We buy for a group of municipal swimming pools and will place a framework order, by open tender, for robotic pool cleaners on a supply cable.
They replace hand vacuuming at night; the poolside supply unit and the trolley are separate lots.

1. The cleaner works unattended on the floor, and on the walls up to the waterline, in pools up to 50 m by 25 m and 4 m deep. It covers the largest floor once in no more than three hours.
2. It reaches every corner from one supply point, 3 m back from the middle of a long side, on 40 m of cable. Turning must not wind the cable up.
3. It filters at least 30 m³/h through 50 µm and holds 4 kg of wet sand between emptyings. The dirt stays inside when the cleaner stops or is lifted.
4. No more than 30 V DC may enter the water. Sealing is to IP68, and the cleaner stops by itself if it leaves the water.
5. No opening wider than 8 mm may lead to moving pump blades, even when the cleaner is open for emptying.
6. It weighs no more than 25 kg dry. Staff lift it out by its own handle while it is still full of water, and it drains as it rises.
7. It passes a 900 mm doorway, handle included.
8. Staff empty it by hand without tools. Our workshops must be able to change worn brushes and a failed motor with ordinary hand tools.
9. It lives in chlorinated water, and at outdoor pools in full sun.
10. We expect to take 2,000 a year. This is a mid-priced product: bids are compared on purchase price together with repair cost, so the cheapest machine does not win by itself.

## Design

**What the largest pool asks for**

The floor is 1,250 m². Brushes 95 mm across at 50 rpm travel π × 0.095 × 50 = 14.9 m/min. The far corner, 4 m down, is √(25² + 28² + 4²) = 37.7 m from the supply, so 40 m of cable reaches it. For lifting I take 400 N: 20 kg of machine, 4 kg of sand and about 17 kg of water not yet drained.

**One wide machine or two narrow ones**

| Layout | Floor time at full brush length, no overlap | Result |
|---|---|---|
| One body, 330 mm brushes | 1,250 / (14.9 × 0.33) = 254 min | Misses three hours |
| One body, about 690 mm | about 2 h | Shell and lid moulds twice as long, for 2,000 parts a year |
| Two 330 mm bodies on a centre joiner | 1,250 / (14.9 × 0.66) = 127 min | Chosen: each housing mould makes 4,000 a year |

Each half has its own pump, drive, lid and bag. Left and right rollers turn separately, which steers the machine. The last 12 mm at each brush end clear the floor, so a 52 mm strip between the brushes stays unbrushed on each pass, and lanes must overlap. Two passes 306 mm apart brush 970 mm without a gap, so the whole floor takes 1,250 / (14.9 × 0.485) = 173 min before turns.

**Staying on a wall**

Each pump throws 17 m³/h (4.72 l/s) up through a 66 mm throat at 1.38 m/s: 4.72 × 1.38 = 6.5 N. Both press the brushes on with 13 N, so the machine must weigh almost nothing under water. Twelve foam floats, 4.3 l at 150 kg/m³, lift 3.6 kg and leave an estimated 0.3 kg. Then 0.3 × 9.81 / 13 = 0.23 is the friction needed. Without the floats it would be about 2.9, which no brush gives.

This only works if the hollows in joiner, rollers and handle arms flood, so all are vented.

**From floor to bag**

Each lid has two slots of 124 × 21 mm; water enters at 4.72 l/s / 5,208 mm² = 0.9 m/s. Silicone flaps on raised chimneys shut when the flow stops. The 50 µm bag stands on two wire hoops, its lobes either side of the motor box. Twelve drain windows per housing have flaps that the pump sucks shut and that open when the machine is lifted. Guard rings above the impeller and fins below it leave gaps of 6 to 7 mm. The fins end 3 mm above the motor box. If they ended 6 mm above it, an 8 mm ball lying on the box would slip through: at that height it is only 6.9 mm wide, and the fins' tips are 7.3 mm apart.

**One motor per side, one soft track**

A motor on every roller would add two gearmotors, 2.9 kg. Instead, one gearmotor per side turns a pulley, and a toothed TPU track drives both rollers at 1:1. The track is moulded 14 mm short and stretched on, which gives an estimated 110 N in each run without a tensioner. At 6 N m the runs differ by 6 / 0.0275 = 218 N, so the slack run is just taut when new. TPU relaxes under lasting stretch: the tension that remains must be measured, and a tensioner added if the teeth jump.

| Axis | Needs | Has |
|---|---|---|
| Drive, each side | about 1.3 N m: brush grip (13 N of thrust + 23 N of weight under water with full bags) × 0.6 / 2 × 0.0475 m = 0.5; roller bearings 2 × 220 N × 0.2 × 5 mm = 0.4; guide wheels 2 × 119 N × 0.2 × 8 mm = 0.4 | 3 N m rated, 6 peak |
| Impeller | 0.17 N m at 2,800 rpm (estimate; to be measured with the seal's drag) | 0.2 N m rated, 0.3 peak |

The track's pull loads the fixed 10 mm axles with about 330 N when both rollers share the 6 N m, 23 mm from the middle of the side plate's socket: 73 MPa. If the far roller takes it all, it is about 100 MPa; 316 yields at about 200.

**Keeping the motors dry**

Each motor is screwed to an aluminium seal carrier that passes through the box wall on an O-ring and is held by a nut outside. No motor screw pierces the wall, and the carrier leads heat into the water. The box cover squeezes a 4 mm cord by 1 mm.

**A handle that floats and lifts**

Two sealed 50 × 2 mm tubes displace 1.03 l each and raise the handle in the water. With 200 N at mid-length, each tube sees 200 × 524 / 4 / 3,480 mm³ = 7.5 MPa. The arms turn on acetal sliders; 200 N bends a 14 mm journal to about 9 MPa. Each slider moves 94 mm, which shifts the handle's buoyancy fore or aft; moving only one sets the handle 7° askew.

**Pieces, materials and processes**

At 2,000 machines a year, moulds pay for nearly every plastic shape. The housing's inside is far wider than its 193 mm opening, so a one-piece core could not come out. It is moulded as a shell and two end caps, welded together.

| Pieces | Material | Process, and what it asks |
|---|---|---|
| Shells, caps, side plates, lids, grilles | ASA, for sun | Injection moulding; most walls lean 0.6–1° |
| Joiner, keeper, handle arms, covers, yokes, impellers | PA6-GF30, for stiffness | Injection moulding; vents along the pull, arm drains drilled |
| Motor boxes and covers | PP-GF30 | Injection moulding |
| Drain strips, lattice screens | PP | Injection moulding |
| Wheels, pulleys, sliders, catches, latches | Acetal, runs wet | Injection moulding; pulley bored and broached |
| Tracks; brushes, drain flaps, hoods | TPU; TPE | Injection moulding |
| Box gaskets | NBR | Pressed, flash on the flanks |
| Axles, drive pins; bushings; seal carriers | 316; acetal; 6061-T6 | Turned; carriers anodised |
| Roller and handle tubes; plugs | PVC | Pipe sawn and bored; plugs moulded |
| Flap bars; hoops; catch springs | 316; 316; 304 | Stamped; bent; coiled |
| Intake flaps; bags | Silicone; polyester cloth | Die-cut; bags sewn |
| Floats, foam rings | Foam | Sawn |
| Control boards | FR4 | Reflow soldered |

Bought: gearmotors (27 V, 50:1), 60 W pump motors, shaft seals, 6001-2RS bearings, sealed sockets and plugs, cable swivel, screws.

**Forty metres of cable**

With 4 mm² cores, 80 m of copper would be 0.35 Ω. At 8 A it would drop 2.8 V, and the supply would have to give 29.8 V to leave 27 V. That is too near 30 V, so the cores are 6 mm²: 0.23 Ω drops 1.9 V, and 28.9 V is enough.

The two cores weigh 108 g/m, and the cable must float. At 15 mm across it would displace 177 g/m, which leaves its plastics about 0.4 g/cm³, too light for a tough jacket. At 19 mm it displaces 284 g/m and leaves them about 0.6 g/cm³, which suits a foamed jacket. The swivel is ordered with a mouth for 19 mm. A thicker cable drags more, so the wall tests must be run with it.

A slip-ring swivel stops the cable winding up. The lead enters through the left side plate, is clamped on the left motor box and plugged in; a link cable feeds the right box. Each board carries a gyroscope for steering and reads pump current, which falls out of the water.

**Building it and opening it**

Housings are bolted to the joiner first, then the motor units go up through the openings. Each is lined up by the drive bushing and held by four screws. Axles, rollers, pulleys, tracks and side plates follow, then the handle and the lids. Two finger latches free each lid with its bag.

Brush halves button round their tube, but the foam rings over them are endless. New brushes or rings need the handle arm, side plate and track off. A motor unit also needs the pulley, pin and bushing drawn first.

**Check against the brief**

| Need | Verdict |
|---|---|
| 1. Floor within 3 h | To be tested: 173 min with overlapping lanes, which leaves only 7 min for some 50 turns; if they take longer, the gearmotors must run faster |
| 1. Walls | To be tested empty and with up to 1 kg of wet sand, which needs friction 0.6. Missed with full bags: 4 kg of sand would need 1.7. The control program must therefore do the walls first in each run, from emptied bags, and the buyer must be asked whether that is enough; whether the walls' own dirt, with the sand picked up along their foot, stays under 1 kg is to be tested |
| 1. Finds its own way | Not shown: it needs a control program, then tests in a pool |
| 2. Reach, no winding | Met, with little slack: 37.7 m needed of 40 m; swivel |
| 3. 30 m³/h | To be tested; estimate 34 |
| 3. 50 µm, 4 kg, dirt kept in | 50 µm met by the cloth; 2 kg in each bag on the floor and the flaps' closing to be tested |
| 4. 30 V | To be tested: the supply, a separate lot, gives 28.9 V and may stray by 1.1 V |
| 4. IP68, stop out of water | To be tested; each motor box gets 0.5 bar |
| 5. Openings to blades | Met by size: the widest gap is 7.3 mm, between the fins' tips. Whether the fins spread when an 8 mm rod is pushed at them is to be tested |
| 6. 25 kg | Met: 20 kg |
| 6. Lift full, drain | Tubes and journals met at 400 N: 7.5 MPa of PVC's about 45, 9 of acetal's about 60. They would bear twice that load too, which is more than the machine weighs with nothing drained; whole handle and draining to be tested |
| 7. 900 mm door | Met: under 814 mm over the arms |
| 8. Emptying, repair | Met: finger latches for emptying; screwdriver, hex keys and spanners up to 41 mm for repair. Brushes, rings and motors need one side stripped |
| 9. Chlorine and sun | Materials chosen for it, except the catch springs: 304 pits in pool water and must become 316. Ageing to be tested |
| 10. Price | Not costed: purchase price and repair cost must both be worked out before the bid |

Two habits must be taught. The bags must be emptied before every run, or the machine may slip off the walls. Pockets open below can hold up to 0.3 l of air if the machine is set in dead level, which cancels its weight under water. It must be tilted at launch.

design.py (build123d, millimetres) builds the pieces and their assembly, and ends with product, the parts list, where each made piece names the folder of its shop programs. Its other words: bodies: what moves as one, the first standing still; joins: how the copies of a body hold; joints: a tree, each at 0 in the pose drawn; stops: copies that meet at the end of a range; couples: gears, screws, belts and cables; followers: pushed along until they touch; rolls: how it runs on the floor; springs: their two ends; cables: drawn only; order: each copy with the way it comes from, and how far; show: about six seconds of the product at work; along: threaded on before the wire is fixed; limbs: a latch, tab or flap that bends as part of its piece; yearly: how many are made in a year; spec: the ratings, loads, sizes and flows of such a product; drives: what moves each axis; tools: tool points with their payload. Part 1 of 3:

FILE: design.py
"""Twin-body tracked pool cleaner: x across, y travel, z up from the pool's floor."""
import math
from functools import cache, partial

from build123d import *


# Each half is drawn about its pump's axis, x pointing outward; the left half is the right one turned round.
HALF_X = 176
WALL = 3
DRAFT, SHUT_OFF = 0.6, 4  # the lean of moulded walls, and of the edges along which a mould's halves shut on each other
FILLET, THIN_FILLET, RIB_FILLET = 1.5, 1.2, 0.6  # inside corners: between walls, between thin walls, and at ribs or beside a seat
PILOT, SMALL_PILOT = 3.1, 2.3  # for thread-forming screws 3.9 and 2.9
CLEAR, SMALL_CLEAR = 4.4, 3.3
BOSS, SMALL_BOSS = 8.6, 7
COLLAR_D, SQUEEZE = 5.4, 0.8  # a screw through a soft flap seats on a collar of this share of its thickness

# Housing
RIM_Z, ROOF_Z = 20, 285
SKIRT_Y, SKIRT_TOP, OPENING_Y = 108, 65, 96.5
BELLY = [(149, 100, 24), (160, 145, 50), (88, ROOF_Z, 45)]  # chin, bulge and shoulder: y, z, radius
SHELL_X, SHELL_WALLS = 121, (4.4, 2.2)  # wall in the middle and at the ends
SEAM_X, SEAM_RISE = (116, 123.5), 3
DIRECTOR_W, DIRECTOR_H = 0.7, 0.4  # the ridge on each end of the shell, for the ultrasonic weld
SHELL_END = SHELL_X - DIRECTOR_H
CAP_X, CAP_R = 164, 22
INNER_SKIRT_X, OUTER_SKIRT_X = 163, 176
GROMMET_D = 26
LINK_AT, INLET_AT, PLATE_HOLE_AT = (0, 223), (-64, 169), (-65, 175)  # y, z of the cables' holes
# The joiner's pilots round its bolts. The lower two place a housing, one in a round seat and one in a slot; the upper two have room all round
PEG_D, PEG_H, PEG_PLAY, PEG_ROOM = 11, 1, 0.2, 1.2
BOLT_HOLE = 5.8  # M5, ISO 273 coarse
INSERT_D, INSERT_L = 6.4, 9.5
MOUNT_X, MOUNT_Y, MOUNT_H = 152, 38, 15  # bosses for the motor box
DRAIN_L, DRAIN_Z, DRAIN_H = 226, 41, 16
DRAIN_HEM_W, DRAIN_HEM_T, DRAIN_LIFT = 10, 2, 20
DRAIN_WINDOWS, DRAIN_PITCH = 6, 36
DRAIN_RIB_H, RAIL_H, RAIL_T, RAIL_GAP = 7, 13, 1.8, 0.5  # the drain strip's ribs and rail, from the wall, and the rail's room over the lid's groove
DRAIN_SCREWS, DRAIN_SCREW_Z = (-DRAIN_PITCH * 2, 0, DRAIN_PITCH * 2), 57
OUTLET_RIM, OUTLET_D, DUCT_L, VANES, VANE_DEPTH = 104, 96, 66, 12, 26
# The jet leaves the throat over a sharp step: 17 m3/h at 1.38 m/s push with 6.5 N.
THROAT_D, STEP_T = 66, 2.5
GUARD_DS, GUARD_H = (37, 52), 10  # finger guards between the vanes' feet, which leave gaps of 6
INLET_FINS, INLET_FIN_L = 24, 15  # leave gaps of 7 round the duct's mouth and of 3 over the motor box, for when a lid is off
GATE_RELIEF_W, GATE_RELIEF_H = 6, 0.7  # under the grille's rim, over the stub of the shell's gate
SNAP_ANGLES, SNAP_W = (15, 195), 10
SNAP_ROOT, SNAP_SLIT, SLIT_LEAN, BARB_Z, BARB_H, GRILLE_KEY_W = 18, 3.2, 3, 3.7, 0.8, 4

# Floats of 150 kg/m3, which leave it 0.3 kg under water. The pumps' 13 N hold that on a wall at a friction of 0.23, and 1 kg of wet sand besides at 0.6
FLOAT_SIZE, FLOAT_Y, FLOAT_Z = (120, 36, 34.5), 66, 49
ROLLER_FOAM_D, HOUSING_FOAM_D, FOAM_BORE, FOAM_L = 46.4, 48, 14, 288
FOAM_Y, FOAM_Z, FOAM_PEG_L = 126, 140, 16
# The hollows of the joiner, the rollers and the handle's arms flood, so that the robot sinks, and drain when it is lifted
VENT_D, VENT_GAP = 6, 4

# Centre joiner
JOINER_X, JOINER_ARM_X = HALF_X - CAP_X, 4
JOINER_Z = (33, 243)
KEEPER_Y, KEEPER_SCREW_Y = 40, 32
JOINER_VENT_Y, JOINER_VENT_W = 35, 16  # notches in the top wall, against the caps

# Running gear
AXLE_Y, AXLE_D, AXLE_END = 168, 10, 209
ROLLER_R = 47.5
PULLEY_Z = 125
GUIDE_Y, GUIDE_Z, GUIDE_R, STUB_D = 62, 109, 22, 16
BOLTS = [(y, z) for y, z in (INLET_AT, (-GUIDE_Y, GUIDE_Z)) for y in (y, -y)]  # the joiner's, in line with the outer cap's grommets and hollow stubs
TEETH, TOOTH_R, TOOTH_DEPTH = 20, 26, 3.2
TOOTH_FILLET = 0.4  # where the teeth meet a wheel's flange, clear of the track's edge
TRACK_X, TRACK_W, TRACK_T, LUG_H = 180, 25, 3, 4.5  # TRACK_X: the face of the wheels' inner flanges
# The track is drawn at its free length, so it lies this far inside its wheels. On them it is stretched by 14 mm, 1.5%:
# 110 N in each run at 55 Shore D, and the slack run is taut up to 6 N m
TRACK_GRIP = 1.3
WHEEL_W, FLANGE_R, FLANGE_W = TRACK_W + 1, 31, 2.5
BRUSH_X, BRUSH_L = -162, 330
BRUSH_BORE = 48.8  # stretched onto its tube
FINS, STUDS, STUD_PITCH, STUD_D = 16, 19, 12.5, 5.2
SEAM_FIN_T, BUTTONS, BUTTON_D, BUTTON_HEAD = 1.6, 8, 3.4, 4.8
RING_W, RING_SEAT, RING_FROM_END = 30, 78, 12
RING_BORE = 75  # stretched onto the fins
TUBE_D, TUBE_WALL, SPIGOT_L = 50, 2, 20  # rollers and handle: PVC pipe PN 8
TUBE_SEAT_D, PLUG_L = 46.5, 15  # both ends of each tube are bored, as the pipe's own bore strays by a millimetre
KEY_W, KEY_L = 6, 18
HEX_AF, HEX_L, PIN_D, PIN_X, PIN_L = 10, 12, 12, 132, 60
PIN_CHAMFER, HEX_BORE = 1.4, HEX_AF + 0.2  # the sockets' play lets the pin lie askew
BUSH_D, BUSH_PLAY, BUSH_L, BUSH_SEAT_L, BUSH_FLANGE = 24, 0.15, 31.5, 15, 3.8
BEARING_GRIP = 0.08  # in its bored seat
END_PLAY = 0.8  # at each end of a roller
ROLLER_VENTS, WHEEL_VENT_R, FLANGE_VENT_R, FLANGE_VENT_D = 6, 17, 14, 5  # in the inner wheel and in the track wheel's flange

# Side plate
PLATE_X, PAD_X, PAD_TOP = 214, 180, 255
ARCH_HALF = [(208, 23.5, 24), (156, 121, 150), (0, 191, 215)]
PAD_HALF = [(142, 105), (66, PAD_TOP, 14)]
FENDER_Z, BEAD_R = 91, 61
PIVOT_Y, PIVOT_Z = 47, 210
SLOT_H, SLIDER_L, SLOT_SCREW_Y = 15, 25, 52
CATCH_W, CATCH_H, CATCH_TRAVEL = 30, 22, 8
CATCH_BAR_L, CATCH_BAR_Z, CATCH_SPRING_Z = 77, 203, 175
SPRING_D, SPRING_WIRE, SPRING_COILS, SPRING_FREE, SPRING_L = 8, 0.8, 12, 35, 28

# Handle, drawn upright about its pivot
HANDLE_LEAN, HANDLE_SWING, HANDLE_BACK = 71, 109, 72  # from upright: as it floats, until it lies on the near brushes, and on the far side of the housings
HANDLE_R, HANDLE_TUBE_Y = 230, 66
SOCKET_X, DOME_X, SOCKET_R, NOSE_D, NOSE_L = 86, 119, 28.8, 52.4, 20
NOSE_KEY_W, NOSE_KEY_L = 2.4, 8
YOKE_W, YOKE_R, YOKE_SCREW_Y = 12, 31, 20
JOURNAL_D, JOURNAL_END, HUB_D, SLEEVE_WALL = 14, 204, 32, 2.5
HUB_GAP = 4.2  # lets one slider go to the other end of its slot alone, with the handle 7 degrees askew
ARM_X = (203, 224)  # inner and outer face at the pivot
ARM_INSIDE = [(SOCKET_X, HANDLE_R - SOCKET_R + 0.5), (117, 199, 20), (211, 105, 20), (ARM_X[0], 20), (ARM_X[0], -20)]  # side view: x, height, radius
ARM_OUTSIDE = [(ARM_X[1], -20), (ARM_X[1], 24, 100), (231, 110, 25), (129, 215)]
FORK_HALF = [(14, -16.5, 15), (35, 97, 60), (73, 217)]  # front view: y, height, radius
CROTCH_HALF = [(0, 62, 3), (12, 97, 40), (53, 223)]
GRIP_TOP = [(SOCKET_X, HANDLE_R + SOCKET_R - 0.3), (140, 261, 60), (163, 272, 15), (170, 290)]
GRIP_UNDER = [(124, 233), (152, 257, 30), (183, 270, 8), (188, 290)]
LOOP_HALF, LOOP_EYE_HALF = [(79, 231), (69, 286, 8)], [(52, 223), (57, 272, 4)]
ARM_WALL = 3.5
DOME_VENT_R, DOME_DRAIN_AT = 22, (111, 58)  # from the tube's axis, under the grip's leg; x, y between the prong's walls
YOKE_VENT_R, COVER_DRAIN_Z = 24, 25

# Bottom lid, drawn about its own middle
LID_X, LID_L, LID_W, LID_R = 6.5, 339, 200, 14
LID_PLAY = 0.4  # at each end, in the welded housing, whose caps have sunk by the height of the ridges
BORDER_W, BORDER_STEP = 4, 0.6
UPSTAND_L, UPSTAND_W, UPSTAND_Z, UPSTAND_T = 305, 177, 42, 2.1
CORD_D, CORD_SQUEEZE, CORD_Z = 5, 1, 35  # the bag's hem cord, pressed into a groove round the upstand
INTAKE_AT, INTAKE_L, INTAKE_W, INTAKE_Z = (57, 53), 124, 21, 41
FLAP_T, FLAP_SCREWS, FLAP_SCREW_Y = 1.5, (-45, 45), -18.5  # about the intake's middle
FLAP_LIFT = 60
LATCH_X, LATCH_L, LATCH_W, LATCH_TRAVEL = 116, 46, 23, 14
LATCH_POST_X, CHANNEL_X, CHANNEL_Z = 143, LATCH_X - LATCH_TRAVEL, 29
HOOD_W, HOOD_T, HOOD_DEPTH, HOOD_GRIP = 13, 1.5, 4.5, 0.2
DETENT_X, DETENT_D, DETENT_H, LEAF_T, LEAF_Y, LEAF_BEND = 121, 4, 1.6, 1.25, 2.1, 5
TONGUE_W, TONGUE_Z, TONGUE_X = 16, (24.3, 28), 170.5
HOOP_X, HOOP_Y, HOOP_Z, HOOP_D, HOOP_R = 130, 78, 148, 4, 20
HOOP_TOE_IN = 3  # degrees by which each leg is sprung against its socket
BAG_T, BAG_HEM_Z, SADDLE_Z, LOBE_R, SADDLE_R = 1, 32, 70, 9, 3

# Motor unit
BOX_X, BOX_Y, BOX_WALL = 136, 44, 3.2
FLANGE_X, FLANGE_Y, FLANGE_Z, FLANGE_T = 146, 56, 89, 4
GEAR_BAY_Z, PUMP_BAY_Z, BOARD_BAY_Z = 165, 201, 177
COVER_SCREWS = [(x, y) for x in range(-130, 131, 52) for y in (-50, 50)]
COVER_BOLT_X = 142  # one at each end, where a boss has no room
COVER_T, MOUNT_HOLE = 6.4, 5  # the cover at its groove and screws; the holes let the drive bushing line the unit up before it is screwed fast
GASKET_D, GROOVE_W, GROOVE_DEPTH = 4, 5.2, 3  # 1 mm of squeeze
GEAR_SEAT_X, GEAR_SQUARE, GEAR_L, GEAR_SHAFT = 132, 60, 90, 15
PUMP_D, PUMP_L, PUMP_SHAFT = 66, 95, 8
MOTOR_PILOT, MOTOR_HOLE_CIRCLE = 22, 52  # both motors: four M4
CARRIER_BORE = MOTOR_PILOT + 0.06  # leaves room for the anodising
CARRIER_D, CARRIER_T, CARRIER_L, CARRIER_SHANK, CARRIER_THREAD, CARRIER_PITCH = 64, 6, 18, 33, 32, 1.5
NECK_D, NECK_L, NECK_RING, NECK_RING_DEPTH = 43, 7.5, (32, 2), 3  # the box round a carrier, from the inside of its wall, and the O-ring there
CARRIER_NUT, CARRIER_SINK = (CARRIER_THREAD, 41, 6), 0.2
SEAL_Z, DRIVE_SEAL, PUMP_SEAL = 2, (GEAR_SHAFT, BUSH_D, 7), (PUMP_SHAFT, BUSH_D, 7)
IMPELLER_Z, IMPELLER_H, IMPELLER_R, BLADES, BLADE_SWEEP, BLADE_RISE = 221, 24, 31.5, 3, 90, 12  # 17 m3/h against 5 kPa, at 2800 rpm and 0.17 N m
BLADE_Z, BLADE_T = 4, (1.4, 2.2, 2.4, 2.4, 2, 1.4)  # the leading edge's height on the hub, and the thickness from there to the trailing edge
SOCKETS_X, SOCKET_THREAD, PLUG_H = (-112, -76), 16, 24  # link, supply
BOARD_X, BOARD_Z, BOARD_L, BOARD_W, BOARD_T = -86, 135, 86, 68, 1.6
BOARD_HOLES = [(a * 38.5, b * 29.5) for a in (-1, 1) for b in (-1, 1)]
CLAMP_AT, CLAMP_Z, CLAMP_PITCH, CLAMP_T, CLAMP_GAP = (92, -28), 177, 18, 4, 6.6
SACHET_X, SACHET_L, SACHET_W, SACHET_T = 75, 50, 40, 7.4
SCREEN_Z, SCREEN_T, SCREEN_Y, SCREEN_TOP, SCREEN_SCREWS = 74.5, 2.5, 61, 145, [(-120, 0), (120, 0)]
MESH_COLUMNS, MESH_PITCH, SPINE_W = 24, 11, 9

# Plugs on the board, in its own coordinates
PHASE_PLUGS, HALL_PLUGS = [(36, 14), (36, -14)], [(-14, 29), (-14, -29)]  # pump, drive
POWER_PLUGS, PLUG_PEG, PLUG_PEG_D = [(-29, 0), (-12, 0)], (-5.33, 5.62), 1.8  # link, supply; the peg that keys a Mega-Fit header

# Cable
LEAD_D, FLOAT_LEAD_D, TETHER_D = 8, 13, 19
SWIVEL_D, SWIVEL_L, SPINDLE_D, SPINDLE_L = 40, 130, 29, 36
SLEEVE_D, SLEEVE_L = 15, 42
LEAD_PATH = [(-405, 69, 168), (-480, 100, 171), (-575, 153, 184), (-665, 216, 200), (-742, 290, 212), (-808, 356, 221)]  # as it floats
SLEEVE_AT, SLEEVE_WAY = (-869, 410, 224), (-0.74, 0.67, 0.05)
SWIVEL_AT, SWIVEL_WAY = (-964, 497, 225), (-0.65, 0.76, 0)

XY, YZ, XZ = Plane.XY, Plane.YZ, Plane.XZ


# ---------------------------------------------------------------- sketches and features

def slope(degrees):
    return math.tan(math.radians(degrees))


def polar(radius, degrees):
    return radius * math.cos(math.radians(degrees)), radius * math.sin(math.radians(degrees))


def both(half):
    """An outline from its right half, listed upward."""
    return half + [(-p[0], *p[1:]) for p in reversed(half) if p[0]]


def box(u0, u1, v0, v1, r=0):
    return [(u0, v0, r), (u1, v0, r), (u1, v1, r), (u0, v1, r)]


def rect(width, height, r=0):
    return box(-width / 2, width / 2, -height / 2, height / 2, r)


def slot(length, width):
    return rect(length, width, width / 2 - 0.01)


def pair(u, v):
    return [(-u, v), (u, v)]


def hexagon(across_flats):
    return [polar(across_flats / math.sqrt(3), 60 * k) for k in range(6)]


def sector(inner, outer, start, end):
    """A piece of a ring, between two angles."""
    on = lambda r: [polar(r, a) for a in (start, (start + end) / 2, end)]
    return Face(Wire([Edge.make_three_point_arc(*on(outer)), Edge.make_line(on(outer)[2], on(inner)[2]),
                      Edge.make_three_point_arc(*on(inner)[::-1]), Edge.make_line(on(inner)[0], on(outer)[0])]))


def sketch(shape, inset=0.0):
    """A face from a diameter, or from corners (u, v, radius), with its edge moved inward by inset."""
    if isinstance(shape, Face):
        return shape
    if isinstance(shape, (int, float)):
        return Face(Wire.make_circle(shape / 2 - inset))
    if sum(a[0] * b[1] - b[0] * a[1] for a, b in zip(shape, shape[1:] + shape[:1])) < 0:
        shape = shape[::-1]
    points, corners = [Vector(p[0], p[1]) for p in shape], []
    for k, point in enumerate(points):
        come, go = (point - points[k - 1]).normalized(), (points[(k + 1) % len(points)] - point).normalized()
        bend = math.atan2(come.cross(go).Z, come.dot(go))
        side = math.copysign(1, bend)
        inward = Vector(-come.Y - go.Y, come.X + go.X).normalized()
        point += inward * (inset / math.cos(bend / 2))
        if len(shape[k]) > 2 and shape[k][2]:
            r = max(shape[k][2] - side * inset, 0.3)
            reach = r * math.tan(abs(bend) / 2)
            corners.append([point - come * reach, point + inward * (side * r * (1 / math.cos(bend / 2) - 1)), point + go * reach])
        else:
            corners.append([point])
    edges = []
    for corner, following in zip(corners, corners[1:] + corners[:1]):
        if len(corner) == 3:
            edges.append(Edge.make_three_point_arc(*corner))
        edges.append(Edge.make_line(corner[-1], following[0]))
    return Face(Wire(edges))


def pad(plane, shape, start, end, taper=0.0, inset=0.0, edge=0.0, root=0.0, at=((0, 0),), mode=Mode.ADD):
    """Extrudes a sketch from start to end along the plane's normal, narrowing by taper; edge rounds the far end, and root the corner with the wall that it stands on; at repeats it."""
    way = plane.z_dir * math.copysign(1, end - start)
    with BuildPart() as feature:
        extrude(plane.offset(start) * sketch(shape, inset), amount=abs(end - start), dir=way)
        if taper:
            draft([f for f in feature.faces() if abs(f.normal_at().dot(way)) < 0.5], Plane(plane.offset(start).origin, z_dir=way), taper)
        if edge:
            fillet(feature.faces().sort_by(Axis((0, 0, 0), way))[-1].edges(), edge)
        if root:
            foot = feature.faces().sort_by(Axis((0, 0, 0), way))[0].edges()
            extrude(plane.offset(start) * sketch(shape, inset - 2 * root), amount=WALL, dir=-way)
            fillet([e for e in feature.edges() if any((e.center() - f.center()).length < 0.01 for f in foot)], root)
            split(bisect_by=Plane(plane.offset(start).origin, z_dir=way))
    add([feature.part.moved(Location(plane.x_dir * u + plane.y_dir * v)) for u, v in at], mode=mode)


def spin(profile, plane=XY, at=((0, 0),), mode=Mode.ADD):
    """Revolves a profile (radius, height, corner radius) about the plane's normal."""
    with BuildPart() as feature:
        revolve(XZ * sketch(profile), Axis.Z)
    add([feature.part.moved(Location(plane) * Pos(u, v)) for u, v in at], mode=mode)


pocket = partial(pad, mode=Mode.SUBTRACT)
trim = partial(pad, mode=Mode.INTERSECT)


def pilot_holes(plane, at, mouth, floor, d=PILOT):
    """Drafted holes for thread-forming screws, of their size halfway down, with a lead-in."""
    pocket(plane, d, mouth, floor, DRAFT, -abs(floor - mouth) / 2 * slope(DRAFT), at=at)
    pocket(plane, d + 1.2, mouth, mouth + math.copysign(0.6, floor - mouth), 45, at=at)


def cord(outline, d, z):
    """An endless round cord along an outline."""
    line = XY.offset(z) * sketch(outline).outer_wire()
    with BuildPart() as feature:
        sweep(Plane(line @ 0, z_dir=line % 0) * sketch(d), path=line)
    add(feature.part)


def boss(plane, at, root, tip, d=BOSS, pilot=PILOT, depth=None):
    """Screw bosses with their blind pilot holes."""
    pad(plane, d, root, tip, DRAFT, inset=-abs(tip - root) * slope(DRAFT), at=at)
    pilot_holes(plane, at, tip, tip - math.copysign(depth or tip - root, tip - root), pilot)


# ---------------------------------------------------------------- housing

SECTION = both([(SKIRT_Y, RIM_Z), (SKIRT_Y, SKIRT_TOP, FILLET), *BELLY])
SHELL_INSIDE = both([(SKIRT_Y, RIM_Z, SHELL_WALLS[0] + FILLET), (SKIRT_Y, SKIRT_TOP, FILLET), *BELLY])
DOME = both([(SKIRT_Y - 12, SKIRT_TOP - 10, 24), *BELLY])
INNER_SKIRT = box(-SKIRT_Y, SKIRT_Y, RIM_Z - 30, 115)
OUTER_SKIRT = both([(SKIRT_Y, RIM_Z - 30), (SKIRT_Y, 125, 20), (50, 157, 30)])
DRAIN_XS = [(k - (DRAIN_WINDOWS - 1) / 2) * DRAIN_PITCH for k in range(DRAIN_WINDOWS)]
DRAIN_HOLES, DRAIN_COLLAR = [(x, DRAIN_SCREW_Z) for x in DRAIN_SCREWS], DRAIN_HEM_T * SQUEEZE
STRIP_WINDOW, STRIP_WINDOWS = rect(DRAIN_PITCH - 7.5, DRAIN_H + 0.5, 2), [(x, DRAIN_Z) for x in DRAIN_XS]
MOUNT_Z = FLANGE_Z + FLANGE_T
SHELL_DRAFT = math.degrees(math.atan((SHELL_WALLS[0] - SHELL_WALLS[1]) / SHELL_END))


@cache
def make_housing_shell():
    """The middle of a housing, open below and at both ends. 
    The horn bears on the shoulder of a cap's seam and melts the ridge into the cap's ledge; the ridge stands unmelted here."""
    with BuildPart() as ridge:
        pad(YZ, SECTION, SHELL_END, SHELL_X, 30, (SHELL_WALLS[1] - DIRECTOR_W) / 2)
        pocket(YZ, SECTION, SHELL_END, SHELL_X, -30, (SHELL_WALLS[1] + DIRECTOR_W) / 2)
    with BuildPart() as shell:
        pad(YZ, SECTION, -SHELL_END, SHELL_END)
        for way in (-1, 1):
            pocket(YZ, SHELL_INSIDE, way * SHELL_END, 0, SHELL_DRAFT, inset=SHELL_WALLS[1])
        add([ridge.part, ridge.part.mirror(YZ)])
        pocket(XY, rect(2 * CAP_X, 2 * OPENING_Y), RIM_Z, RIM_Z + 5)
        pocket(XY, OUTLET_D + 0.3, ROOF_Z, ROOF_Z - 5)
        pocket(XY, rect(GRILLE_KEY_W + 0.5, 5), ROOF_Z, ROOF_Z - 5, at=[(0, -OUTLET_D / 2)])
        pocket(XZ, rect(DRAIN_PITCH - 6, DRAIN_H, 2), -SKIRT_Y, SKIRT_Y, at=[(x, DRAIN_Z) for x in DRAIN_XS])
        for side in (-1, 1):
            pad(XZ, COLLAR_D, side * SKIRT_Y, side * (SKIRT_Y + DRAIN_COLLAR), at=DRAIN_HOLES)
        pocket(XZ, SMALL_CLEAR, -SKIRT_Y - DRAIN_COLLAR, SKIRT_Y + DRAIN_COLLAR, at=DRAIN_HOLES)
    return shell.part


@cache
def cap_body(way, inset):
    """The solid form of an end cap, inset below its skin; way is 1 for the outer cap and -1 for the inner."""
    skirt, skirt_x, skirt_r = (OUTER_SKIRT, OUTER_SKIRT_X, 8) if way > 0 else (INNER_SKIRT, INNER_SKIRT_X, 12)
    with BuildPart() as foot:
        pad(YZ, [(*p[:2], p[2] if len(p) > 2 and p[2] else 14) for p in skirt], way * SEAM_X[0], way * (skirt_x - inset), DRAFT, inset, skirt_r - inset)
        trim(YZ, box(-200, 200, RIM_Z, 400), way * SEAM_X[0], way * 200, DRAFT, inset)
        if inset:
            fillet(foot.faces().sort_by(Axis.Z)[0].edges().sort_by(Axis((0, 0, 0), (way, 0, 0)))[1:], FILLET)
    with BuildPart() as body:
        pad(YZ, DOME, way * SEAM_X[0], way * (CAP_X - inset), DRAFT, inset, CAP_R - inset)
        add(foot.part)
        if way > 0 and not inset:
            fillet(body.edges(Select.NEW).filter_by_position(Axis.X, SEAM_X[0] + 1, CAP_X + 1), FILLET)
    return body.part


def cap_opening(way, mode=Mode.SUBTRACT):
    """The cap's share of the opening that the lid closes."""
    end = (OUTER_SKIRT_X if way > 0 else INNER_SKIRT_X) - WALL
    pad(YZ, box(-OPENING_Y, OPENING_Y, RIM_Z - 5, RIM_Z + 6), way * SEAM_X[0], way * end, DRAFT, mode=mode)


@cache
def cap_blank(way):
    """A hollow end cap with its raised seam, which laps over the shell, two bosses for the motor box and two pegs for the floats."""
    wall_x = OUTER_SKIRT_X if way > 0 else CAP_X
    with BuildPart() as seam:
        for end in SEAM_X:
            pad(YZ, both([(SKIRT_Y, 0), (SKIRT_Y, SKIRT_TOP), *BELLY]), way * sum(SEAM_X) / 2, way * end, 2, -SEAM_RISE, 2)
        trim(XY, rect(400, 400), RIM_Z, 400)
    with BuildPart() as cap:
        add(cap_body(way, 0))
        add(seam.part)
        add(cap_body(way, WALL), mode=Mode.SUBTRACT)
        pocket(YZ, SECTION, way * SEAM_X[0], way * SHELL_X, 1, inset=-0.2)
        cap_opening(way)
        mounts = pair(MOUNT_Y, MOUNT_Z + MOUNT_H / 2)
        pad(YZ, rect(BOSS, MOUNT_H), way * (wall_x - WALL), way * (MOUNT_X - 4.5), DRAFT, -(wall_x - WALL - MOUNT_X) * slope(DRAFT), root=THIN_FILLET, at=mounts)
        pocket(YZ, rect(3.4, MOUNT_H - 5), way * wall_x, way * (MOUNT_X + 4.5), DRAFT, at=mounts)
        pilot_holes(XY, [(way * MOUNT_X, y) for y in (-MOUNT_Y, MOUNT_Y)], MOUNT_Z - 0.3, MOUNT_Z + MOUNT_H - 2)
        pad(YZ, FOAM_BORE + 1.5, way * (CAP_X - WALL), way * (FOAM_L / 2 - FOAM_PEG_L), 1, edge=0.8, root=RIB_FILLET, at=pair(FOAM_Y, FOAM_Z))
        pocket(YZ, FOAM_BORE - 4, way * (FOAM_L / 2 - FOAM_PEG_L), way * (CAP_X - WALL), DRAFT, at=pair(FOAM_Y, FOAM_Z))
    return cap.part


@cache
def make_inner_cap():
    with BuildPart() as cap:
        add(cap_blank(-1))
        for side in (-1, 1):  # the two housings' feet meet under the joiner
            pad(YZ, box(side * (KEEPER_Y + 2), side * (SKIRT_Y - 13), RIM_Z + 0.5, RIM_Z + 3.5), -INNER_SKIRT_X + 1, -HALF_X + 0.3, DRAFT)
            fillet(cap.edges(Select.NEW).filter_by(Axis.Y).filter_by_position(Axis.X, -INNER_SKIRT_X, -INNER_SKIRT_X).sort_by(Axis.Z)[-1], FILLET)
        pocket(YZ, box(-13, 13, RIM_Z - 1, CHANNEL_Z), -CAP_X, -INNER_SKIRT_X + WALL)
        pad(YZ, 17, -CAP_X + WALL, -CAP_X + WALL + PEG_H, 10, at=BOLTS)
        pocket(YZ, PEG_D + PEG_PLAY, -CAP_X, -CAP_X + PEG_H + 0.1, 2, at=BOLTS[:3])
        pocket(YZ, slot(PEG_D + PEG_PLAY + PEG_ROOM, PEG_D + PEG_PLAY), -CAP_X, -CAP_X + PEG_H + 0.1, 2, at=BOLTS[3:])
        pocket(YZ, BOLT_HOLE, -CAP_X, -CAP_X + WALL + PEG_H, at=BOLTS)
        pocket(YZ, GROMMET_D, -CAP_X, -CAP_X + WALL, at=[LINK_AT])
    return cap.part


@cache
def make_outer_cap():
    guides, inside = pair(GUIDE_Y, GUIDE_Z), OUTER_SKIRT_X - WALL
    with BuildPart() as cap:
        add(cap_blank(1))
        pad(YZ, BUSH_D + 6, inside, OUTER_SKIRT_X - BUSH_SEAT_L, DRAFT, root=FILLET, at=[(0, PULLEY_Z)])
        pocket(YZ, BUSH_D, OUTER_SKIRT_X, OUTER_SKIRT_X - BUSH_SEAT_L, at=[(0, PULLEY_Z)])
        pad(YZ, STUB_D + 5, OUTER_SKIRT_X, TRACK_X - 0.6, 3, root=THIN_FILLET, at=guides)
        pad(YZ, STUB_D, TRACK_X - 0.6, PLATE_X - WALL - 1, DRAFT, edge=1, root=RIB_FILLET, at=guides)
        pocket(YZ, STUB_D - 5, inside, PLATE_X, DRAFT, at=guides)
        pocket(YZ, STUB_D - 1, inside, OUTER_SKIRT_X + 0.5, 3, at=guides)
        pad(YZ, BOSS + 0.3, CAP_X - WALL, CAP_X - 16, DRAFT, root=RIB_FILLET, at=pair(SLOT_SCREW_Y, PIVOT_Z))
        pilot_holes(YZ, pair(SLOT_SCREW_Y, PIVOT_Z), CAP_X, CAP_X - 13.5)
        pocket(YZ, box(-TONGUE_W / 2 - 1, TONGUE_W / 2 + 1, TONGUE_Z[0] - 0.1, CHANNEL_Z), inside, OUTER_SKIRT_X)
        pocket(YZ, GROMMET_D, CAP_X - WALL, CAP_X, at=BOLTS[:2])
    return cap.part


DUCT_INSIDE = [(THROAT_D / 2, -VANE_DEPTH), (OUTLET_D / 2 - WALL - 0.1, -VANE_DEPTH, 1), (OUTLET_D / 2 - WALL + 0.2, 2.5)]


@cache
def snap_cuts():
    """The slits that free a snap arm and let the air out from under the roof, and the window over its barb."""
    r = OUTLET_D / 2
    with BuildPart() as cuts:
        pad(XY, sector(r - 0.1, r + 3, -8, 8), 3, -BARB_Z, DRAFT)
        trim(XY, sector(r - WALL, r + 2, -7.5, 7.5), 3, -BARB_Z, SHUT_OFF)
        pad(XY, box(r - 2 * WALL, r + 1.8, -SNAP_SLIT / 2, SNAP_SLIT / 2), 3, -SNAP_ROOT, SLIT_LEAN, at=[(0, side * (SNAP_W + SNAP_SLIT) / 2) for side in (-1, 1)])
    return cuts.part


@cache
def make_outlet_grille():
    """Rim, guide vanes and the impeller's duct; z = 0 lies on the roof."""
    r, throat, step = OUTLET_D / 2, THROAT_D / 2, -VANE_DEPTH - STEP_T
    crest = r + 0.15 + BARB_H
    with BuildPart() as fin:
        pad(XY, box(throat + 1, throat + 7.5, -1.4, 1.4), step, -DUCT_L - INLET_FIN_L, DRAFT)
    with BuildPart() as barb:
        spin([(r - 1, -BARB_Z), (crest, -BARB_Z), (crest - 0.02, -BARB_Z - 0.8), (r - 1, -BARB_Z - 7)])
        trim(XY, box(0, OUTLET_D, -SNAP_W / 2 + 1, SNAP_W / 2 - 1), 0, -SNAP_ROOT, DRAFT)
    with BuildPart() as vane:
        pad(XY, box(4, r - 1.5, -0.9, 0.9), -VANE_DEPTH, 1.5, DRAFT)
    with BuildPart() as grille:
        spin([*DUCT_INSIDE, (OUTLET_RIM / 2 - 0.2, 2.5, 1.8), (OUTLET_RIM / 2, 0), (r, 0), (r - 0.3, step, 2), (throat + WALL, step),
              (throat + WALL - 0.45, -DUCT_L, 0.8), (throat + 0.45, -DUCT_L, 0.8)])
        with PolarLocations(0, VANES):
            add(vane.part)
        with PolarLocations(0, INLET_FINS, start_angle=180 / INLET_FINS):
            add(fin.part)
        for d in GUARD_DS:
            spin([(d / 2 - 0.9, -VANE_DEPTH), (d / 2 + 0.9, -VANE_DEPTH), (d / 2 + 0.75, GUARD_H - VANE_DEPTH), (d / 2 - 0.75, GUARD_H - VANE_DEPTH)])
        pad(XY, 12, -VANE_DEPTH, 2, 1, edge=2)
        pocket(XY, 7, -VANE_DEPTH, -1, 1)
        with Locations(*(Rot(0, 0, angle) for angle in SNAP_ANGLES)):
            add(snap_cuts(), mode=Mode.SUBTRACT)
            add(barb.part)
        pad(XY, rect(GRILLE_KEY_W, 3), 0, -WALL, at=[(0, -r - 0.5)])  # takes the swirl's torque
        pocket(XY, box(-GATE_RELIEF_W / 2, GATE_RELIEF_W / 2, r, OUTLET_RIM), 0, GATE_RELIEF_H, SHUT_OFF)
    return grille.part


@cache
def make_drain_strip():
    """Slotted strip inside the skirt, whose ribs keep the bag off the drain windows; z = 0 lies on the wall.
    The ribs carry a rail that shuts the hem cord into the lid's groove, and slope so that a full bag slides out past it."""
    ribs, rail = [(x + DRAIN_PITCH / 2, 0) for x in [DRAIN_XS[0] - DRAIN_PITCH, *DRAIN_XS]], UPSTAND_Z + RAIL_GAP + RAIL_T / 2
    with BuildPart() as ribbing:
        pad(XY, box(-0.9, 0.9, DRAIN_Z - 9, DRAIN_SCREW_Z + 3), 1.4, RAIL_H, 1, at=ribs)
        trim(YZ, [(DRAIN_Z - 14, 0), (DRAIN_SCREW_Z + 6, 0), (rail, RAIL_H - 0.5), (rail, DRAIN_RIB_H)], -DRAIN_L, DRAIN_L)
    with BuildPart() as strip:
        pad(XY, box(-DRAIN_L / 2, DRAIN_L / 2, DRAIN_Z - 12, DRAIN_SCREW_Z + 5, 3), -2.5, 1.4, 1)
        pocket(XZ, both([(DRAIN_L, -5), (DRAIN_L, -DRAIN_L * slope(SHELL_DRAFT)), (0, 0)]), -100, 100)  # the back follows the wall's draft
        pad(XY, rect(DRAIN_L - 2, RAIL_T), 1.4, RAIL_H, DRAFT, edge=RIB_FILLET, at=[(0, rail)])
        pocket(XY, STRIP_WINDOW, -2.5, DRAIN_RIB_H, SHUT_OFF, at=STRIP_WINDOWS)
        add(ribbing.part)
        boss(XY, DRAIN_HOLES, 1.4, DRAIN_RIB_H, SMALL_BOSS, SMALL_PILOT, 9)
    return strip.part


@cache
def make_drain_flap():
    """Soft flap outside the drain windows: the pump sucks it shut, and it opens when the robot is lifted."""
    with BuildPart() as flap:
        pad(XY, box(-DRAIN_L / 2, DRAIN_L / 2, DRAIN_Z - 14, DRAIN_SCREW_Z + DRAIN_HEM_W / 2, 2), 0, FLAP_T)
        pad(XY, rect(DRAIN_L, DRAIN_HEM_W, 2), FLAP_T, DRAIN_HEM_T, at=[(0, DRAIN_SCREW_Z)])
        pad(XY, rect(2, 18), FLAP_T, FLAP_T + 1, at=[(x + DRAIN_PITCH / 2, DRAIN_Z - 3) for x in DRAIN_XS[:-1]])
        pocket(XY, COLLAR_D + 0.2, 0, DRAIN_HEM_T, at=DRAIN_HOLES)
    return flap.part


@cache
def make_centre_joiner():
    """Ribbed frame between the housings, with an arm for each axle."""
    (low, high), web = JOINER_Z, 1.8
    frame = both([(106, low, 6), (106, 73, 10), (141, 104, 10), (57, high, 15)])
    arm = [(98, low), (AXLE_Y + 12.5, ROLLER_R - 12.5, 12), (AXLE_Y + 12.5, ROLLER_R + 10, 12), (134, 71, 20), (130, 101), (98, 101)]
    axles, screws = pair(AXLE_Y, ROLLER_R), [(0, -KEEPER_SCREW_Y), (0, KEEPER_SCREW_Y)]
    with BuildPart() as joiner:
        for outline in (arm, [(-p[0], *p[1:]) for p in arm]):
            pad(YZ, outline, 0, JOINER_ARM_X, 1, inset=0.5)
            pocket(YZ, (sketch(outline, 4) - sketch(frame, JOINER_ARM_X * slope(1))).face(), JOINER_ARM_X, 1.6, 1, edge=THIN_FILLET)
        pad(YZ, 16.4, 1.6, JOINER_ARM_X, 1, root=RIB_FILLET, at=axles)
        pad(YZ, frame, 0, JOINER_X, 1)
        pocket(YZ, frame, JOINER_X, web, 1, inset=3.2, edge=FILLET)
        for (y, z), length in ((BOLTS[0], 200), (BOLTS[2], 269)):
            pad(YZ, rect(length, 2.6), web, JOINER_X - VENT_GAP, 1, root=THIN_FILLET, at=[(0, z)])
        pad(YZ, box(-1.3, 1.3, low + 2, BOLTS[0][1]), web, JOINER_X - VENT_GAP, 1, root=THIN_FILLET, at=pair(GUIDE_Y, 0))
        pocket(YZ, rect(JOINER_VENT_W, 3 * WALL), JOINER_X, JOINER_X - VENT_GAP, SHUT_OFF, edge=THIN_FILLET, at=pair(JOINER_VENT_Y, high - WALL / 2))
        pad(YZ, 12.4, web, JOINER_X, 1, root=THIN_FILLET, at=BOLTS)
        pad(YZ, PEG_D - PEG_ROOM, JOINER_X, JOINER_X + PEG_H, 2, at=BOLTS[:2])
        pad(YZ, PEG_D, JOINER_X, JOINER_X + PEG_H, 2, at=BOLTS[2:])
        mirror(about=YZ)
        pad(XY, BOSS + 0.6, low - 0.5, low + 16, at=screws)
        pilot_holes(XY, screws, low - 0.5, low + 13)
        for way in (-1, 1):
            pocket(YZ, 5.7, way * (JOINER_X + PEG_H), 0, DRAFT, at=BOLTS)
            pocket(YZ, INSERT_D, way * (JOINER_X + PEG_H), way * (JOINER_X + PEG_H - INSERT_L), at=BOLTS)
        pocket(YZ, AXLE_D + 0.25, -JOINER_ARM_X, JOINER_ARM_X, at=axles)
        pocket(YZ, GROMMET_D, -2, 2, at=[LINK_AT])
    return joiner.part


@cache
def make_latch_keeper():
    """Strap under the joiner that holds the inner latches of both lids."""
    top, ledge = JOINER_Z[0] - 0.5, TONGUE_Z[0] - 0.1
    with BuildPart() as keeper:
        pad(YZ, both([(12, RIM_Z + 0.2, 2), (12.5, top - WALL), (KEEPER_Y, top - WALL), (KEEPER_Y, top), (9.5, top), (9, ledge)]), -12, 12)
        trim(XY, rect(24, 100), top, RIM_Z, 1)
        pad(XY, rect(2 * (HALF_X - INNER_SKIRT_X + WALL), 18, 1), ledge, RIM_Z + 0.2, 2)
        pocket(XY, CLEAR, top - WALL, top, at=[(0, -KEEPER_SCREW_Y), (0, KEEPER_SCREW_Y)])
    return keeper.part


# ---------------------------------------------------------------- side plates

ARCH, PAD = both(ARCH_HALF), both(PAD_HALF)
SLOT_L = 2 * PIVOT_Y + SLIDER_L
NOTCH_X, NOTCH_Y, NOTCH_Z = CAP_X + 4, CATCH_W / 2 + 0.3, PAD_TOP - CATCH_H - CATCH_TRAVEL
NOTCH = box(-NOTCH_Y, NOTCH_Y, NOTCH_Z, PAD_TOP + 5)
BEARING = (12, 28, 8)  # 6001
BEARING_X = TRACK_X + WHEEL_W - BEARING[2]


@cache
def plate_body(inset):
    """The solid form of a side plate, inset below its skin: the arch over the track and the pad for the handle."""
    with BuildPart() as body:
        pad(YZ, ARCH, CAP_X, PLATE_X - inset, 1, inset, 5 - inset)
        pad(YZ, PAD, CAP_X, PAD_X - inset, 2, inset, 7 - inset)
        fillet(body.edges(Select.NEW).filter_by_position(Axis.X, CAP_X + 1, PAD_X + 1), FILLET + inset)
    return body.part


FENDER_CUT = [(CAP_X - 1, 0), (AXLE_END, 0), (AXLE_END, FENDER_Z), (PAD_X, FENDER_Z + (AXLE_END - PAD_X) * slope(SHUT_OFF)), (CAP_X - 1, FENDER_Z + 14)]


def handle_slot():
    """Through the pad, and on down to the sunken lugs at its ends."""
    outline, behind = slot(SLOT_L, SLOT_H), PAD_X - WALL
    pocket(YZ, outline, PAD_X, behind, DRAFT, at=[(0, PIVOT_Z)])
    pocket(YZ, outline, behind, CAP_X + WALL, SHUT_OFF, WALL * slope(DRAFT), at=[(0, PIVOT_Z)])

@cache
def make_side_plate():
    inside, behind = PLATE_X - WALL, PAD_X - WALL
    axles, guides, floats = pair(AXLE_Y, ROLLER_R), pair(GUIDE_Y, GUIDE_Z), pair(FLOAT_Y, FLOAT_Z)
    with BuildPart() as plate:
        add(plate_body(0))
        add(plate_body(WALL), mode=Mode.SUBTRACT)
        pocket(XZ, FENDER_CUT, -220, 220)
        # raised beads: one under the crown and one round each axle
        pad(YZ, sector(198, 205, 74, 106), PLATE_X, PLATE_X + 1, at=[(0, -44)])
        for side in (-1, 1):
            pad(YZ, sector(BEAD_R - 1.5, BEAD_R + 1.5, 90 + side * 36, 90 + side * 92), PLATE_X, PLATE_X + 0.8, at=[(side * AXLE_Y, ROLLER_R)])
        # axle sockets, each in a ring that keeps the wheel's flange on
        pad(YZ, 23, inside, TRACK_X + WHEEL_W + FLANGE_W + END_PLAY, root=RIB_FILLET, at=axles)
        pocket(YZ, 19.5, TRACK_X + WHEEL_W, inside, at=axles)
        pad(YZ, 16, inside, AXLE_END - 8, 1, root=RIB_FILLET, at=axles)
        pocket(YZ, AXLE_D + 0.3, AXLE_END - 8, AXLE_END, DRAFT, at=axles)
        pocket(YZ, 5.5, AXLE_END, PLATE_X, at=axles)
        pocket(YZ, 13.5, PLATE_X, PLATE_X - 2, 10, at=axles)
        # stub for the pulley's bearing, ribbed against the track's pull; sockets for the guide wheels' stubs; frames for the floats
        pad(YZ, rect(1.8, 80), inside, inside - 4, 1, root=RIB_FILLET, at=[(0, PULLEY_Z)])
        for y, z in guides:
            pad(YZ, [(0, PULLEY_Z - 0.9), (y, z - 0.9), (y, z + 0.9), (0, PULLEY_Z + 0.9)], inside, inside - 4, 1, root=RIB_FILLET)
        pad(YZ, 16, inside, BEARING_X + BEARING[2], 1, root=THIN_FILLET, at=[(0, PULLEY_Z)])
        spin([(0, BEARING_X - 0.5), (5.4, BEARING_X - 0.5), (BEARING[0] / 2 - 0.02, BEARING_X + 0.5), (BEARING[0] / 2 - 0.02, inside), (0, inside)], YZ, [(0, PULLEY_Z)])
        pocket(YZ, 7.4, BEARING_X - 0.5, inside, DRAFT, at=[(0, PULLEY_Z)])
        pad(YZ, STUB_D + 4, inside, TRACK_X + WHEEL_W + 0.6, 1, root=RIB_FILLET, at=guides)
        pocket(YZ, STUB_D - 0.2, TRACK_X + WHEEL_W + 0.6, inside, 1, edge=RIB_FILLET, at=guides)
        pad(YZ, rect(FLOAT_SIZE[0] + 4.2, FLOAT_SIZE[1] + 4.2, 2), inside, inside - 10, 1, root=RIB_FILLET, at=floats)
        pocket(YZ, rect(FLOAT_SIZE[0] + 0.5, FLOAT_SIZE[1] + 0.5), inside - 10, inside, 1, edge=RIB_FILLET, at=floats)
        # the handle's slot, dished at each end, where a sunken lug takes a screw
        for side in (-1, 1):
            end = (side * (SLOT_L - SLOT_H) / 2, PIVOT_Z)
            with BuildPart(mode=Mode.PRIVATE) as lug:
                pad(YZ, SLOT_H + 5, behind, CAP_X, 1, root=RIB_FILLET, at=[end])
                trim(YZ, box(side * (PIVOT_Y + 7.5), side * SLOT_L, PIVOT_Z - 15, PIVOT_Z + 15), behind, CAP_X, 1)
                pad(YZ, SLOT_H - 1.6, CAP_X, CAP_X + WALL, at=[end])
            add(lug.part)
            pocket(YZ, 32, PAD_X, PAD_X - 1, 70, at=[end])
        handle_slot()
        pocket(YZ, CLEAR, CAP_X, CAP_X + WALL, at=pair(SLOT_SCREW_Y, PIVOT_Z))
        # notch for the thumb catch, and the seat of its spring
        pad(YZ, box(-NOTCH_Y - 2.4, NOTCH_Y + 2.4, NOTCH_Z - 2.4, PAD_TOP - 2.5), behind - 2, NOTCH_X, 1)
        pad(YZ, box(-NOTCH_Y - 2.4, NOTCH_Y + 2.4, NOTCH_Z - 2.4, PAD_TOP - 5), behind, behind - 2, root=RIB_FILLET)
        pocket(YZ, NOTCH, CAP_X, PAD_X, -DRAFT)
        pad(YZ, box(-7, 7, CATCH_SPRING_Z - 2.5, CATCH_SPRING_Z + 18), behind, CAP_X + 4, 1, root=RIB_FILLET)
        pocket(YZ, box(-4.6, 4.6, CATCH_SPRING_Z - 0.05, CATCH_SPRING_Z + 20, RIB_FILLET + 0.2), CAP_X + 4, behind, DRAFT, edge=RIB_FILLET)
    return plate.part


@cache
def make_cable_side_plate():
    with BuildPart() as plate:
        add(make_side_plate())
        pocket(YZ, GROMMET_D, PAD_X - WALL, PAD_X, -15, at=[PLATE_HOLE_AT])  # passes the cable's plug
    return plate.part


@cache
def make_thumb_catch():
    """Button, stem and the bar that blocks the slot; z = 0 lies toward the housing, y = 0 on the pad's top."""
    depth, bar = PAD_X - CAP_X - 0.4, CATCH_BAR_Z - PAD_TOP
    with BuildPart() as catch:
        pad(XY, box(-CATCH_W / 2, CATCH_W / 2, -CATCH_H, 0), 0, depth, DRAFT)
        fillet(catch.faces().sort_by(Axis.Z)[-1].edges().sort_by(Axis.Y)[-1], 6)
        pad(XY, box(-12, 12, bar - 14, -CATCH_H + 1, 0), 0, WALL)
        pad(XY, box(-CATCH_W / 2 - 6, CATCH_W / 2 + 6, -10, -WALL - 0.2), 0, WALL)
        pad(XY, box(-CATCH_BAR_L / 2, CATCH_BAR_L / 2, bar - 0.1, bar + 3.2), 0, depth - WALL - 0.4, DRAFT)
        fillet(catch.edges(Select.NEW).filter_by(Axis.X).filter_by_position(Axis.Z, WALL, WALL), RIB_FILLET)
        pocket(XY, box(-CATCH_W / 2 + 2.6, CATCH_W / 2 - 2.6, -CATCH_H + 2.6, -2.6), 0, depth - 2.6, DRAFT, edge=3)
    return catch.part


@cache
def make_handle_slider():
    """Flange behind the pad, neck in the slot, and the arm's journal; z = 0 lies on the pad."""
    behind, end, r = -WALL - 0.3, JOURNAL_END - PAD_X, JOURNAL_D / 2
    with BuildPart() as slider:
        pad(XY, rect(13, SLOT_H + 7, 1), behind, behind - 2.5)
        pad(XY, slot(SLIDER_L - 0.1, SLOT_H - 0.4), behind, HUB_GAP - 0.6, DRAFT)
        spin([(0, 0), (r, 0), (r - 0.25, end - 0.6), (r - 0.8, end), (4, end), (3.95, end + WALL + 0.6), (0, end + WALL + 0.6)])
        pilot_holes(XY, [(0, 0)], end + WALL + 0.6, end - 10.5)
        pocket(XY, 8.8, behind - 2.5, end - 13, 1.5)
        pocket(XY, rect(3.2, 8, 1), behind, 1.2, 1, at=pair(8.3, 0))
    return slider.part


@cache
def make_foam_float(d):
    """Closed-cell tube: one in each roller, and one along each side of a housing."""
    with BuildPart() as tube:
        with BuildSketch():
            Circle(d / 2)
            Circle(FOAM_BORE / 2, mode=Mode.SUBTRACT)
        extrude(amount=FOAM_L / 2, both=True)
    return tube.part


@cache
def make_trim_float():
    with BuildPart() as block:
        Box(*FLOAT_SIZE, align=(Align.CENTER, Align.CENTER, Align.MIN))
    return block.part


# ---------------------------------------------------------------- handle

FORK, CROTCH = both(FORK_HALF), both(CROTCH_HALF)
LOOP, LOOP_EYE = both(LOOP_HALF), both(LOOP_EYE_HALF)
ARM_SIDE = [*ARM_INSIDE, *ARM_OUTSIDE, (SOCKET_X, ARM_OUTSIDE[-1][1])]
GRIP_SIDE = [(SOCKET_X, GRIP_UNDER[0][1]), *GRIP_UNDER, *GRIP_TOP[::-1]]
TUBES = pair(HANDLE_TUBE_Y, HANDLE_R)
ARM_SPAN = (SOCKET_X, 234)
CHANNEL_FOOT, COVER_TOP, CORED_TOP = 8, 198, 212  # heights in the hollow prongs
ARM_RIBS = (45, 84, 124, 148, 170)
DOME_VENTS, DOME_DRAINS = pair(HANDLE_TUBE_Y, HANDLE_R + DOME_VENT_R), [(DOME_DRAIN_AT[0], side * DOME_DRAIN_AT[1]) for side in (-1, 1)]
YOKE_VENTS = [(0, -YOKE_VENT_R), (0, YOKE_VENT_R)]  # one is on top, whichever way round the yoke is fitted


def carved(side, front, eye, inset=0.0, taper=DRAFT):
    """What a side view and a front view with its eye have in common, drafted along x."""
    with BuildPart() as form:
        pad(XZ, side, -100, 100)
        trim(YZ, front, *ARM_SPAN, taper, inset - taper / DRAFT)
        pocket(YZ, eye, *ARM_SPAN, -taper, taper / DRAFT - inset)
    return form.part


def rounded_outside(form, radius, lowest):
    """Rounds the edges between a carved form's outer face and its flanks."""
    outer = [f for f in form.faces() if f.normal_at().X > 0.2]
    edges = [e for f in outer for e in f.edges()]
    rim = [e for e in edges if sum(e.is_same(other) for other in edges) == 1 and lowest[0] < e.center().Z < lowest[1]]
    return form.fillet(radius, rim)


def shifted(line, by):
    return [(p[0] + by, *p[1:]) for p in line]


def channel(outside, inset, top=COVER_TOP, edge=0.0):
    """The hollow of the prongs, from their open inner side as far as a line of the side view; edge rounds it there."""
    form = carved([(0, -20), *outside, (0, outside[-1][1])], FORK, CROTCH, inset)
    with BuildPart() as room:
        add(rounded_outside(form, edge, (-30, 214)) if edge else form)
        trim(YZ, box(-100, 100, CHANNEL_FOOT, top), *ARM_SPAN, DRAFT, inset - ARM_WALL)
        pocket(YZ, HUB_D + 0.2, ARM_X[0] - 5, ARM_SPAN[1], -DRAFT, ARM_WALL - inset)
    return room.part


def dome(radius):
    return [(0, SOCKET_X), (radius, SOCKET_X), (radius - 0.6, DOME_X + radius - 0.6, radius - 1.2), (0, DOME_X + radius - 0.6)]


def blended(form):
    """A form with the two domes, rounded where it meets them."""
    with BuildPart() as joined:
        add(form)
        spin(dome(SOCKET_R), YZ, TUBES)
        fillet(joined.edges(Select.NEW).filter_by_position(Axis.X, SOCKET_X + 1, ARM_X[0]), THIN_FILLET)
    return joined.part


@cache
def arm_blank():
    """Forked arm, the two domed sockets with their bridge, and the loop grip, as moulded."""
    bridge, web, mouth = slot(2 * (HANDLE_TUBE_Y + SOCKET_R) - 1, 2 * SOCKET_R - 0.4), JOURNAL_END + 0.3, PAD_X + HUB_GAP
    skin = [(x - ARM_WALL * k, *rest) for (x, *rest), k in zip(ARM_OUTSIDE, (1, 1, 1.1, 1.4))]
    prongs = channel(skin, ARM_WALL, CORED_TOP, FILLET)
    with BuildPart() as bores:
        pad(YZ, 2 * SOCKET_R - 6, SOCKET_X, ARM_X[0], DRAFT, at=TUBES)
    with BuildPart() as roots:  # the prongs' roots are cored from inside the sockets
        add(prongs)
        add(bores.part, mode=Mode.INTERSECT)
    with BuildPart() as hollow:
        add(prongs)
        pocket(YZ, 2 * SOCKET_R + 0.2, *ARM_SPAN, -DRAFT, at=TUBES)
        pocket(YZ, rect(200, 4), ARM_SPAN[1], ARM_SPAN[0], DRAFT, at=[(0, z) for z in ARM_RIBS])
        flanks = [f for f in hollow.faces() if abs(f.normal_at().Z) > 0.99 and ARM_RIBS[0] - 5 < f.center().Z < ARM_RIBS[-1] + 5]
        fillet([e for f in flanks for e in f.edges() if e.center().X > SOCKET_X + 1], RIB_FILLET)
        add(channel(shifted(ARM_INSIDE[:0:-1], 3.5), ARM_WALL))
        add(channel(shifted(ARM_INSIDE[:0:-1], ARM_WALL + VENT_GAP), ARM_WALL + VENT_GAP))  # notches in the ribs, under the cover
    with BuildPart() as leg_hollows:
        add(carved([(SOCKET_X + 20, 231), (190, 231), (190, 273.3), (168, 273), (164, 267.5), (141, 258.2), (SOCKET_X + 20, 256.8)], LOOP, LOOP_EYE, 2.6, -DRAFT))
        spin(dome(SOCKET_R), YZ, TUBES, Mode.SUBTRACT)
    with BuildPart() as bridge_hollow:
        pad(YZ, rect(2 * HANDLE_TUBE_Y - 32, 2 * SOCKET_R - 5.4), SOCKET_X, SOCKET_X + 19, 1, edge=THIN_FILLET, at=[(0, HANDLE_R)])
        pocket(YZ, 2 * SOCKET_R + 0.6, SOCKET_X + 19, SOCKET_X, DRAFT, root=THIN_FILLET, at=TUBES)
    with BuildPart() as sockets:
        spin(dome(SOCKET_R - 2.4), YZ, TUBES)
        keys = [(y + side * NOSE_D / 2, z) for y, z in TUBES for side in (-1, 1)]
        pocket(YZ, rect(5, NOSE_KEY_W), SOCKET_X + NOSE_L - NOSE_KEY_L, DOME_X + SOCKET_R, -DRAFT, at=keys)
    with BuildPart() as span:
        pad(YZ, bridge, SOCKET_X, SOCKET_X + 22, 1, edge=4, at=[(0, HANDLE_R)])
    with BuildPart() as arm:
        add(blended(rounded_outside(carved(ARM_SIDE, FORK, CROTCH), 3, (-30, 214))))
        add(rounded_outside(carved(GRIP_SIDE, LOOP, LOOP_EYE), 3, (234, 300)))
        add(leg_hollows.part, mode=Mode.SUBTRACT)
        pocket(YZ, slot(133, 6.4), 160, 180.5, DRAFT, edge=FILLET, at=[(0, 279.2)])
        add(blended(span.part))
        add([sockets.part, roots.part, hollow.part], mode=Mode.SUBTRACT)
        add(bridge_hollow.part, mode=Mode.SUBTRACT)
        pocket(YZ, VENT_D, DOME_X, DOME_X + SOCKET_R - WALL, DRAFT, at=DOME_VENTS)
        boss(YZ, pair(YOKE_SCREW_Y, HANDLE_R), SOCKET_X + 19, SOCKET_X)
        # the pivot: a sleeve for the journal, tied to the hub by three ribs
        pad(YZ, HUB_D, ARM_X[0], mouth + 1.2, DRAFT)
        for rib in (90, 210, 330):
            cell = sector(JOURNAL_D / 2 + SLEEVE_WALL, HUB_D / 2 - WALL, rib + 7, rib + 113)
            pocket(YZ, cell.fillet_2d(THIN_FILLET, cell.vertices()), mouth, ARM_X[1] - ARM_WALL, DRAFT)
        pad(YZ, JOURNAL_D + 2 * SLEEVE_WALL - 0.4, mouth + 1.2, mouth)
        pocket(YZ, JOURNAL_D + 0.45, mouth, web, DRAFT)
        pocket(YZ, 8.4, web, web + WALL)
        pocket(YZ, 13.2, ARM_X[1], web + WALL, DRAFT)
    return arm.part


@cache
def make_handle_arm():
    """A drain is drilled into the underside of each socket, beyond the plug's nose."""
    with BuildPart() as arm:
        add(arm_blank())
        pocket(XY, VENT_D, COVER_TOP, CORED_TOP, at=DOME_DRAINS)
    return arm.part


@cache
def make_arm_cover():
    """Closes the hollow prongs."""
    with BuildPart() as cover:
        add(channel(shifted(ARM_INSIDE[:0:-1], 3.5), ARM_WALL + 0.15))
        pocket(XZ, [(0, -20), *ARM_INSIDE[::-1], (0, ARM_INSIDE[0][1])], -100, 100)
        pocket(YZ, VENT_D, ARM_X[0] + 2 * ARM_WALL, ARM_X[0], DRAFT, at=[(0, COVER_DRAIN_Z)])
    return cover.part


@cache
def make_tube_yoke():
    """Collar round both tubes, which draws their plugs into the arm's sockets; z = 0 lies on the arm."""
    outline, tubes = slot(2 * (HANDLE_TUBE_Y + YOKE_R), 2 * YOKE_R), pair(HANDLE_TUBE_Y, 0)
    with BuildPart() as yoke:
        pad(XY, outline, 0, YOKE_W, 1, edge=2)
        pocket(XY, outline, 0, YOKE_W - WALL, 1, inset=2.2, edge=RIB_FILLET)
        pad(XY, TUBE_D + 4.6, YOKE_W - WALL, 0, DRAFT, root=RIB_FILLET, at=tubes)
        pocket(XY, TUBE_D + 0.55, YOKE_W, 0, DRAFT, at=tubes)
        pad(XY, 13, YOKE_W - WALL, 0, 1, root=THIN_FILLET, at=pair(YOKE_SCREW_Y, 0))
        pocket(XY, 8.4, YOKE_W, WALL, 1, at=pair(YOKE_SCREW_Y, 0))
        pocket(XY, CLEAR, 0, WALL, at=pair(YOKE_SCREW_Y, 0))
        pocket(XY, VENT_D, YOKE_W - WALL, YOKE_W, DRAFT, at=YOKE_VENTS)
    return yoke.part


HANDLE_TUBE_L = 2 * (HALF_X + SOCKET_X)


def tube_seat(end, way, depth):
    """The bored end of a tube with its lead-in; way points into the tube."""
    r = TUBE_SEAT_D / 2
    spin([(0, end), (r + 0.6, end), (r, end + way * 0.6), (r, end + way * depth), (r - 1, end + way * (depth + 1)), (0, end + way * (depth + 1))], mode=Mode.SUBTRACT)


@cache
def make_handle_tube():
    with BuildPart() as tube:
        with BuildSketch():
            Circle(TUBE_D / 2)
            Circle(TUBE_D / 2 - TUBE_WALL, mode=Mode.SUBTRACT)
        extrude(amount=HANDLE_TUBE_L / 2, both=True)
        for way in (-1, 1):
            tube_seat(-way * HANDLE_TUBE_L / 2, way, PLUG_L + 1)
    return tube.part


@cache
def make_tube_plug():
    """Seals a handle tube; its nose is keyed in the arm's socket. z = 0 lies on the tube's end."""
    r, nose = TUBE_SEAT_D / 2 - 0.05, NOSE_D / 2
    with BuildPart() as plug:
        spin([(0, -PLUG_L), (r - 0.8, -PLUG_L), (r - 0.15, 1 - PLUG_L), (r, 0), (nose, 0), (nose - 0.25, NOSE_L - 0.8), (nose - 1, NOSE_L), (nose - 2.8, NOSE_L),
              (nose - 3, 3, 1), (r - 2.8, 3, 1), (r - 3, WALL - PLUG_L, 1), (0, WALL - PLUG_L)])
        pocket(XY, rect(NOSE_D + 2, NOSE_KEY_W + 0.4), NOSE_L - NOSE_KEY_L - 0.3, NOSE_L, -DRAFT)
    return plug.part


# ---------------------------------------------------------------- rollers and tracks

TUBE_SEAT_R = TUBE_SEAT_D / 2
TRACK_BACK = TRACK_T / 2 + LUG_H
PITCH_R, GUIDE_PITCH_R = TOOTH_R + TRACK_T / 2 - TRACK_GRIP, GUIDE_R + TRACK_BACK - TRACK_GRIP
# The track's pitch line, halfway through its band, goes round these circles (y, z, radius; negative where its back runs on the wheel).
TRACK_CIRCLES = [(AXLE_Y, ROLLER_R, PITCH_R), (GUIDE_Y, GUIDE_Z, -GUIDE_PITCH_R), (0, PULLEY_Z, PITCH_R), (-GUIDE_Y, GUIDE_Z, -GUIDE_PITCH_R), (-AXLE_Y, ROLLER_R, PITCH_R)]
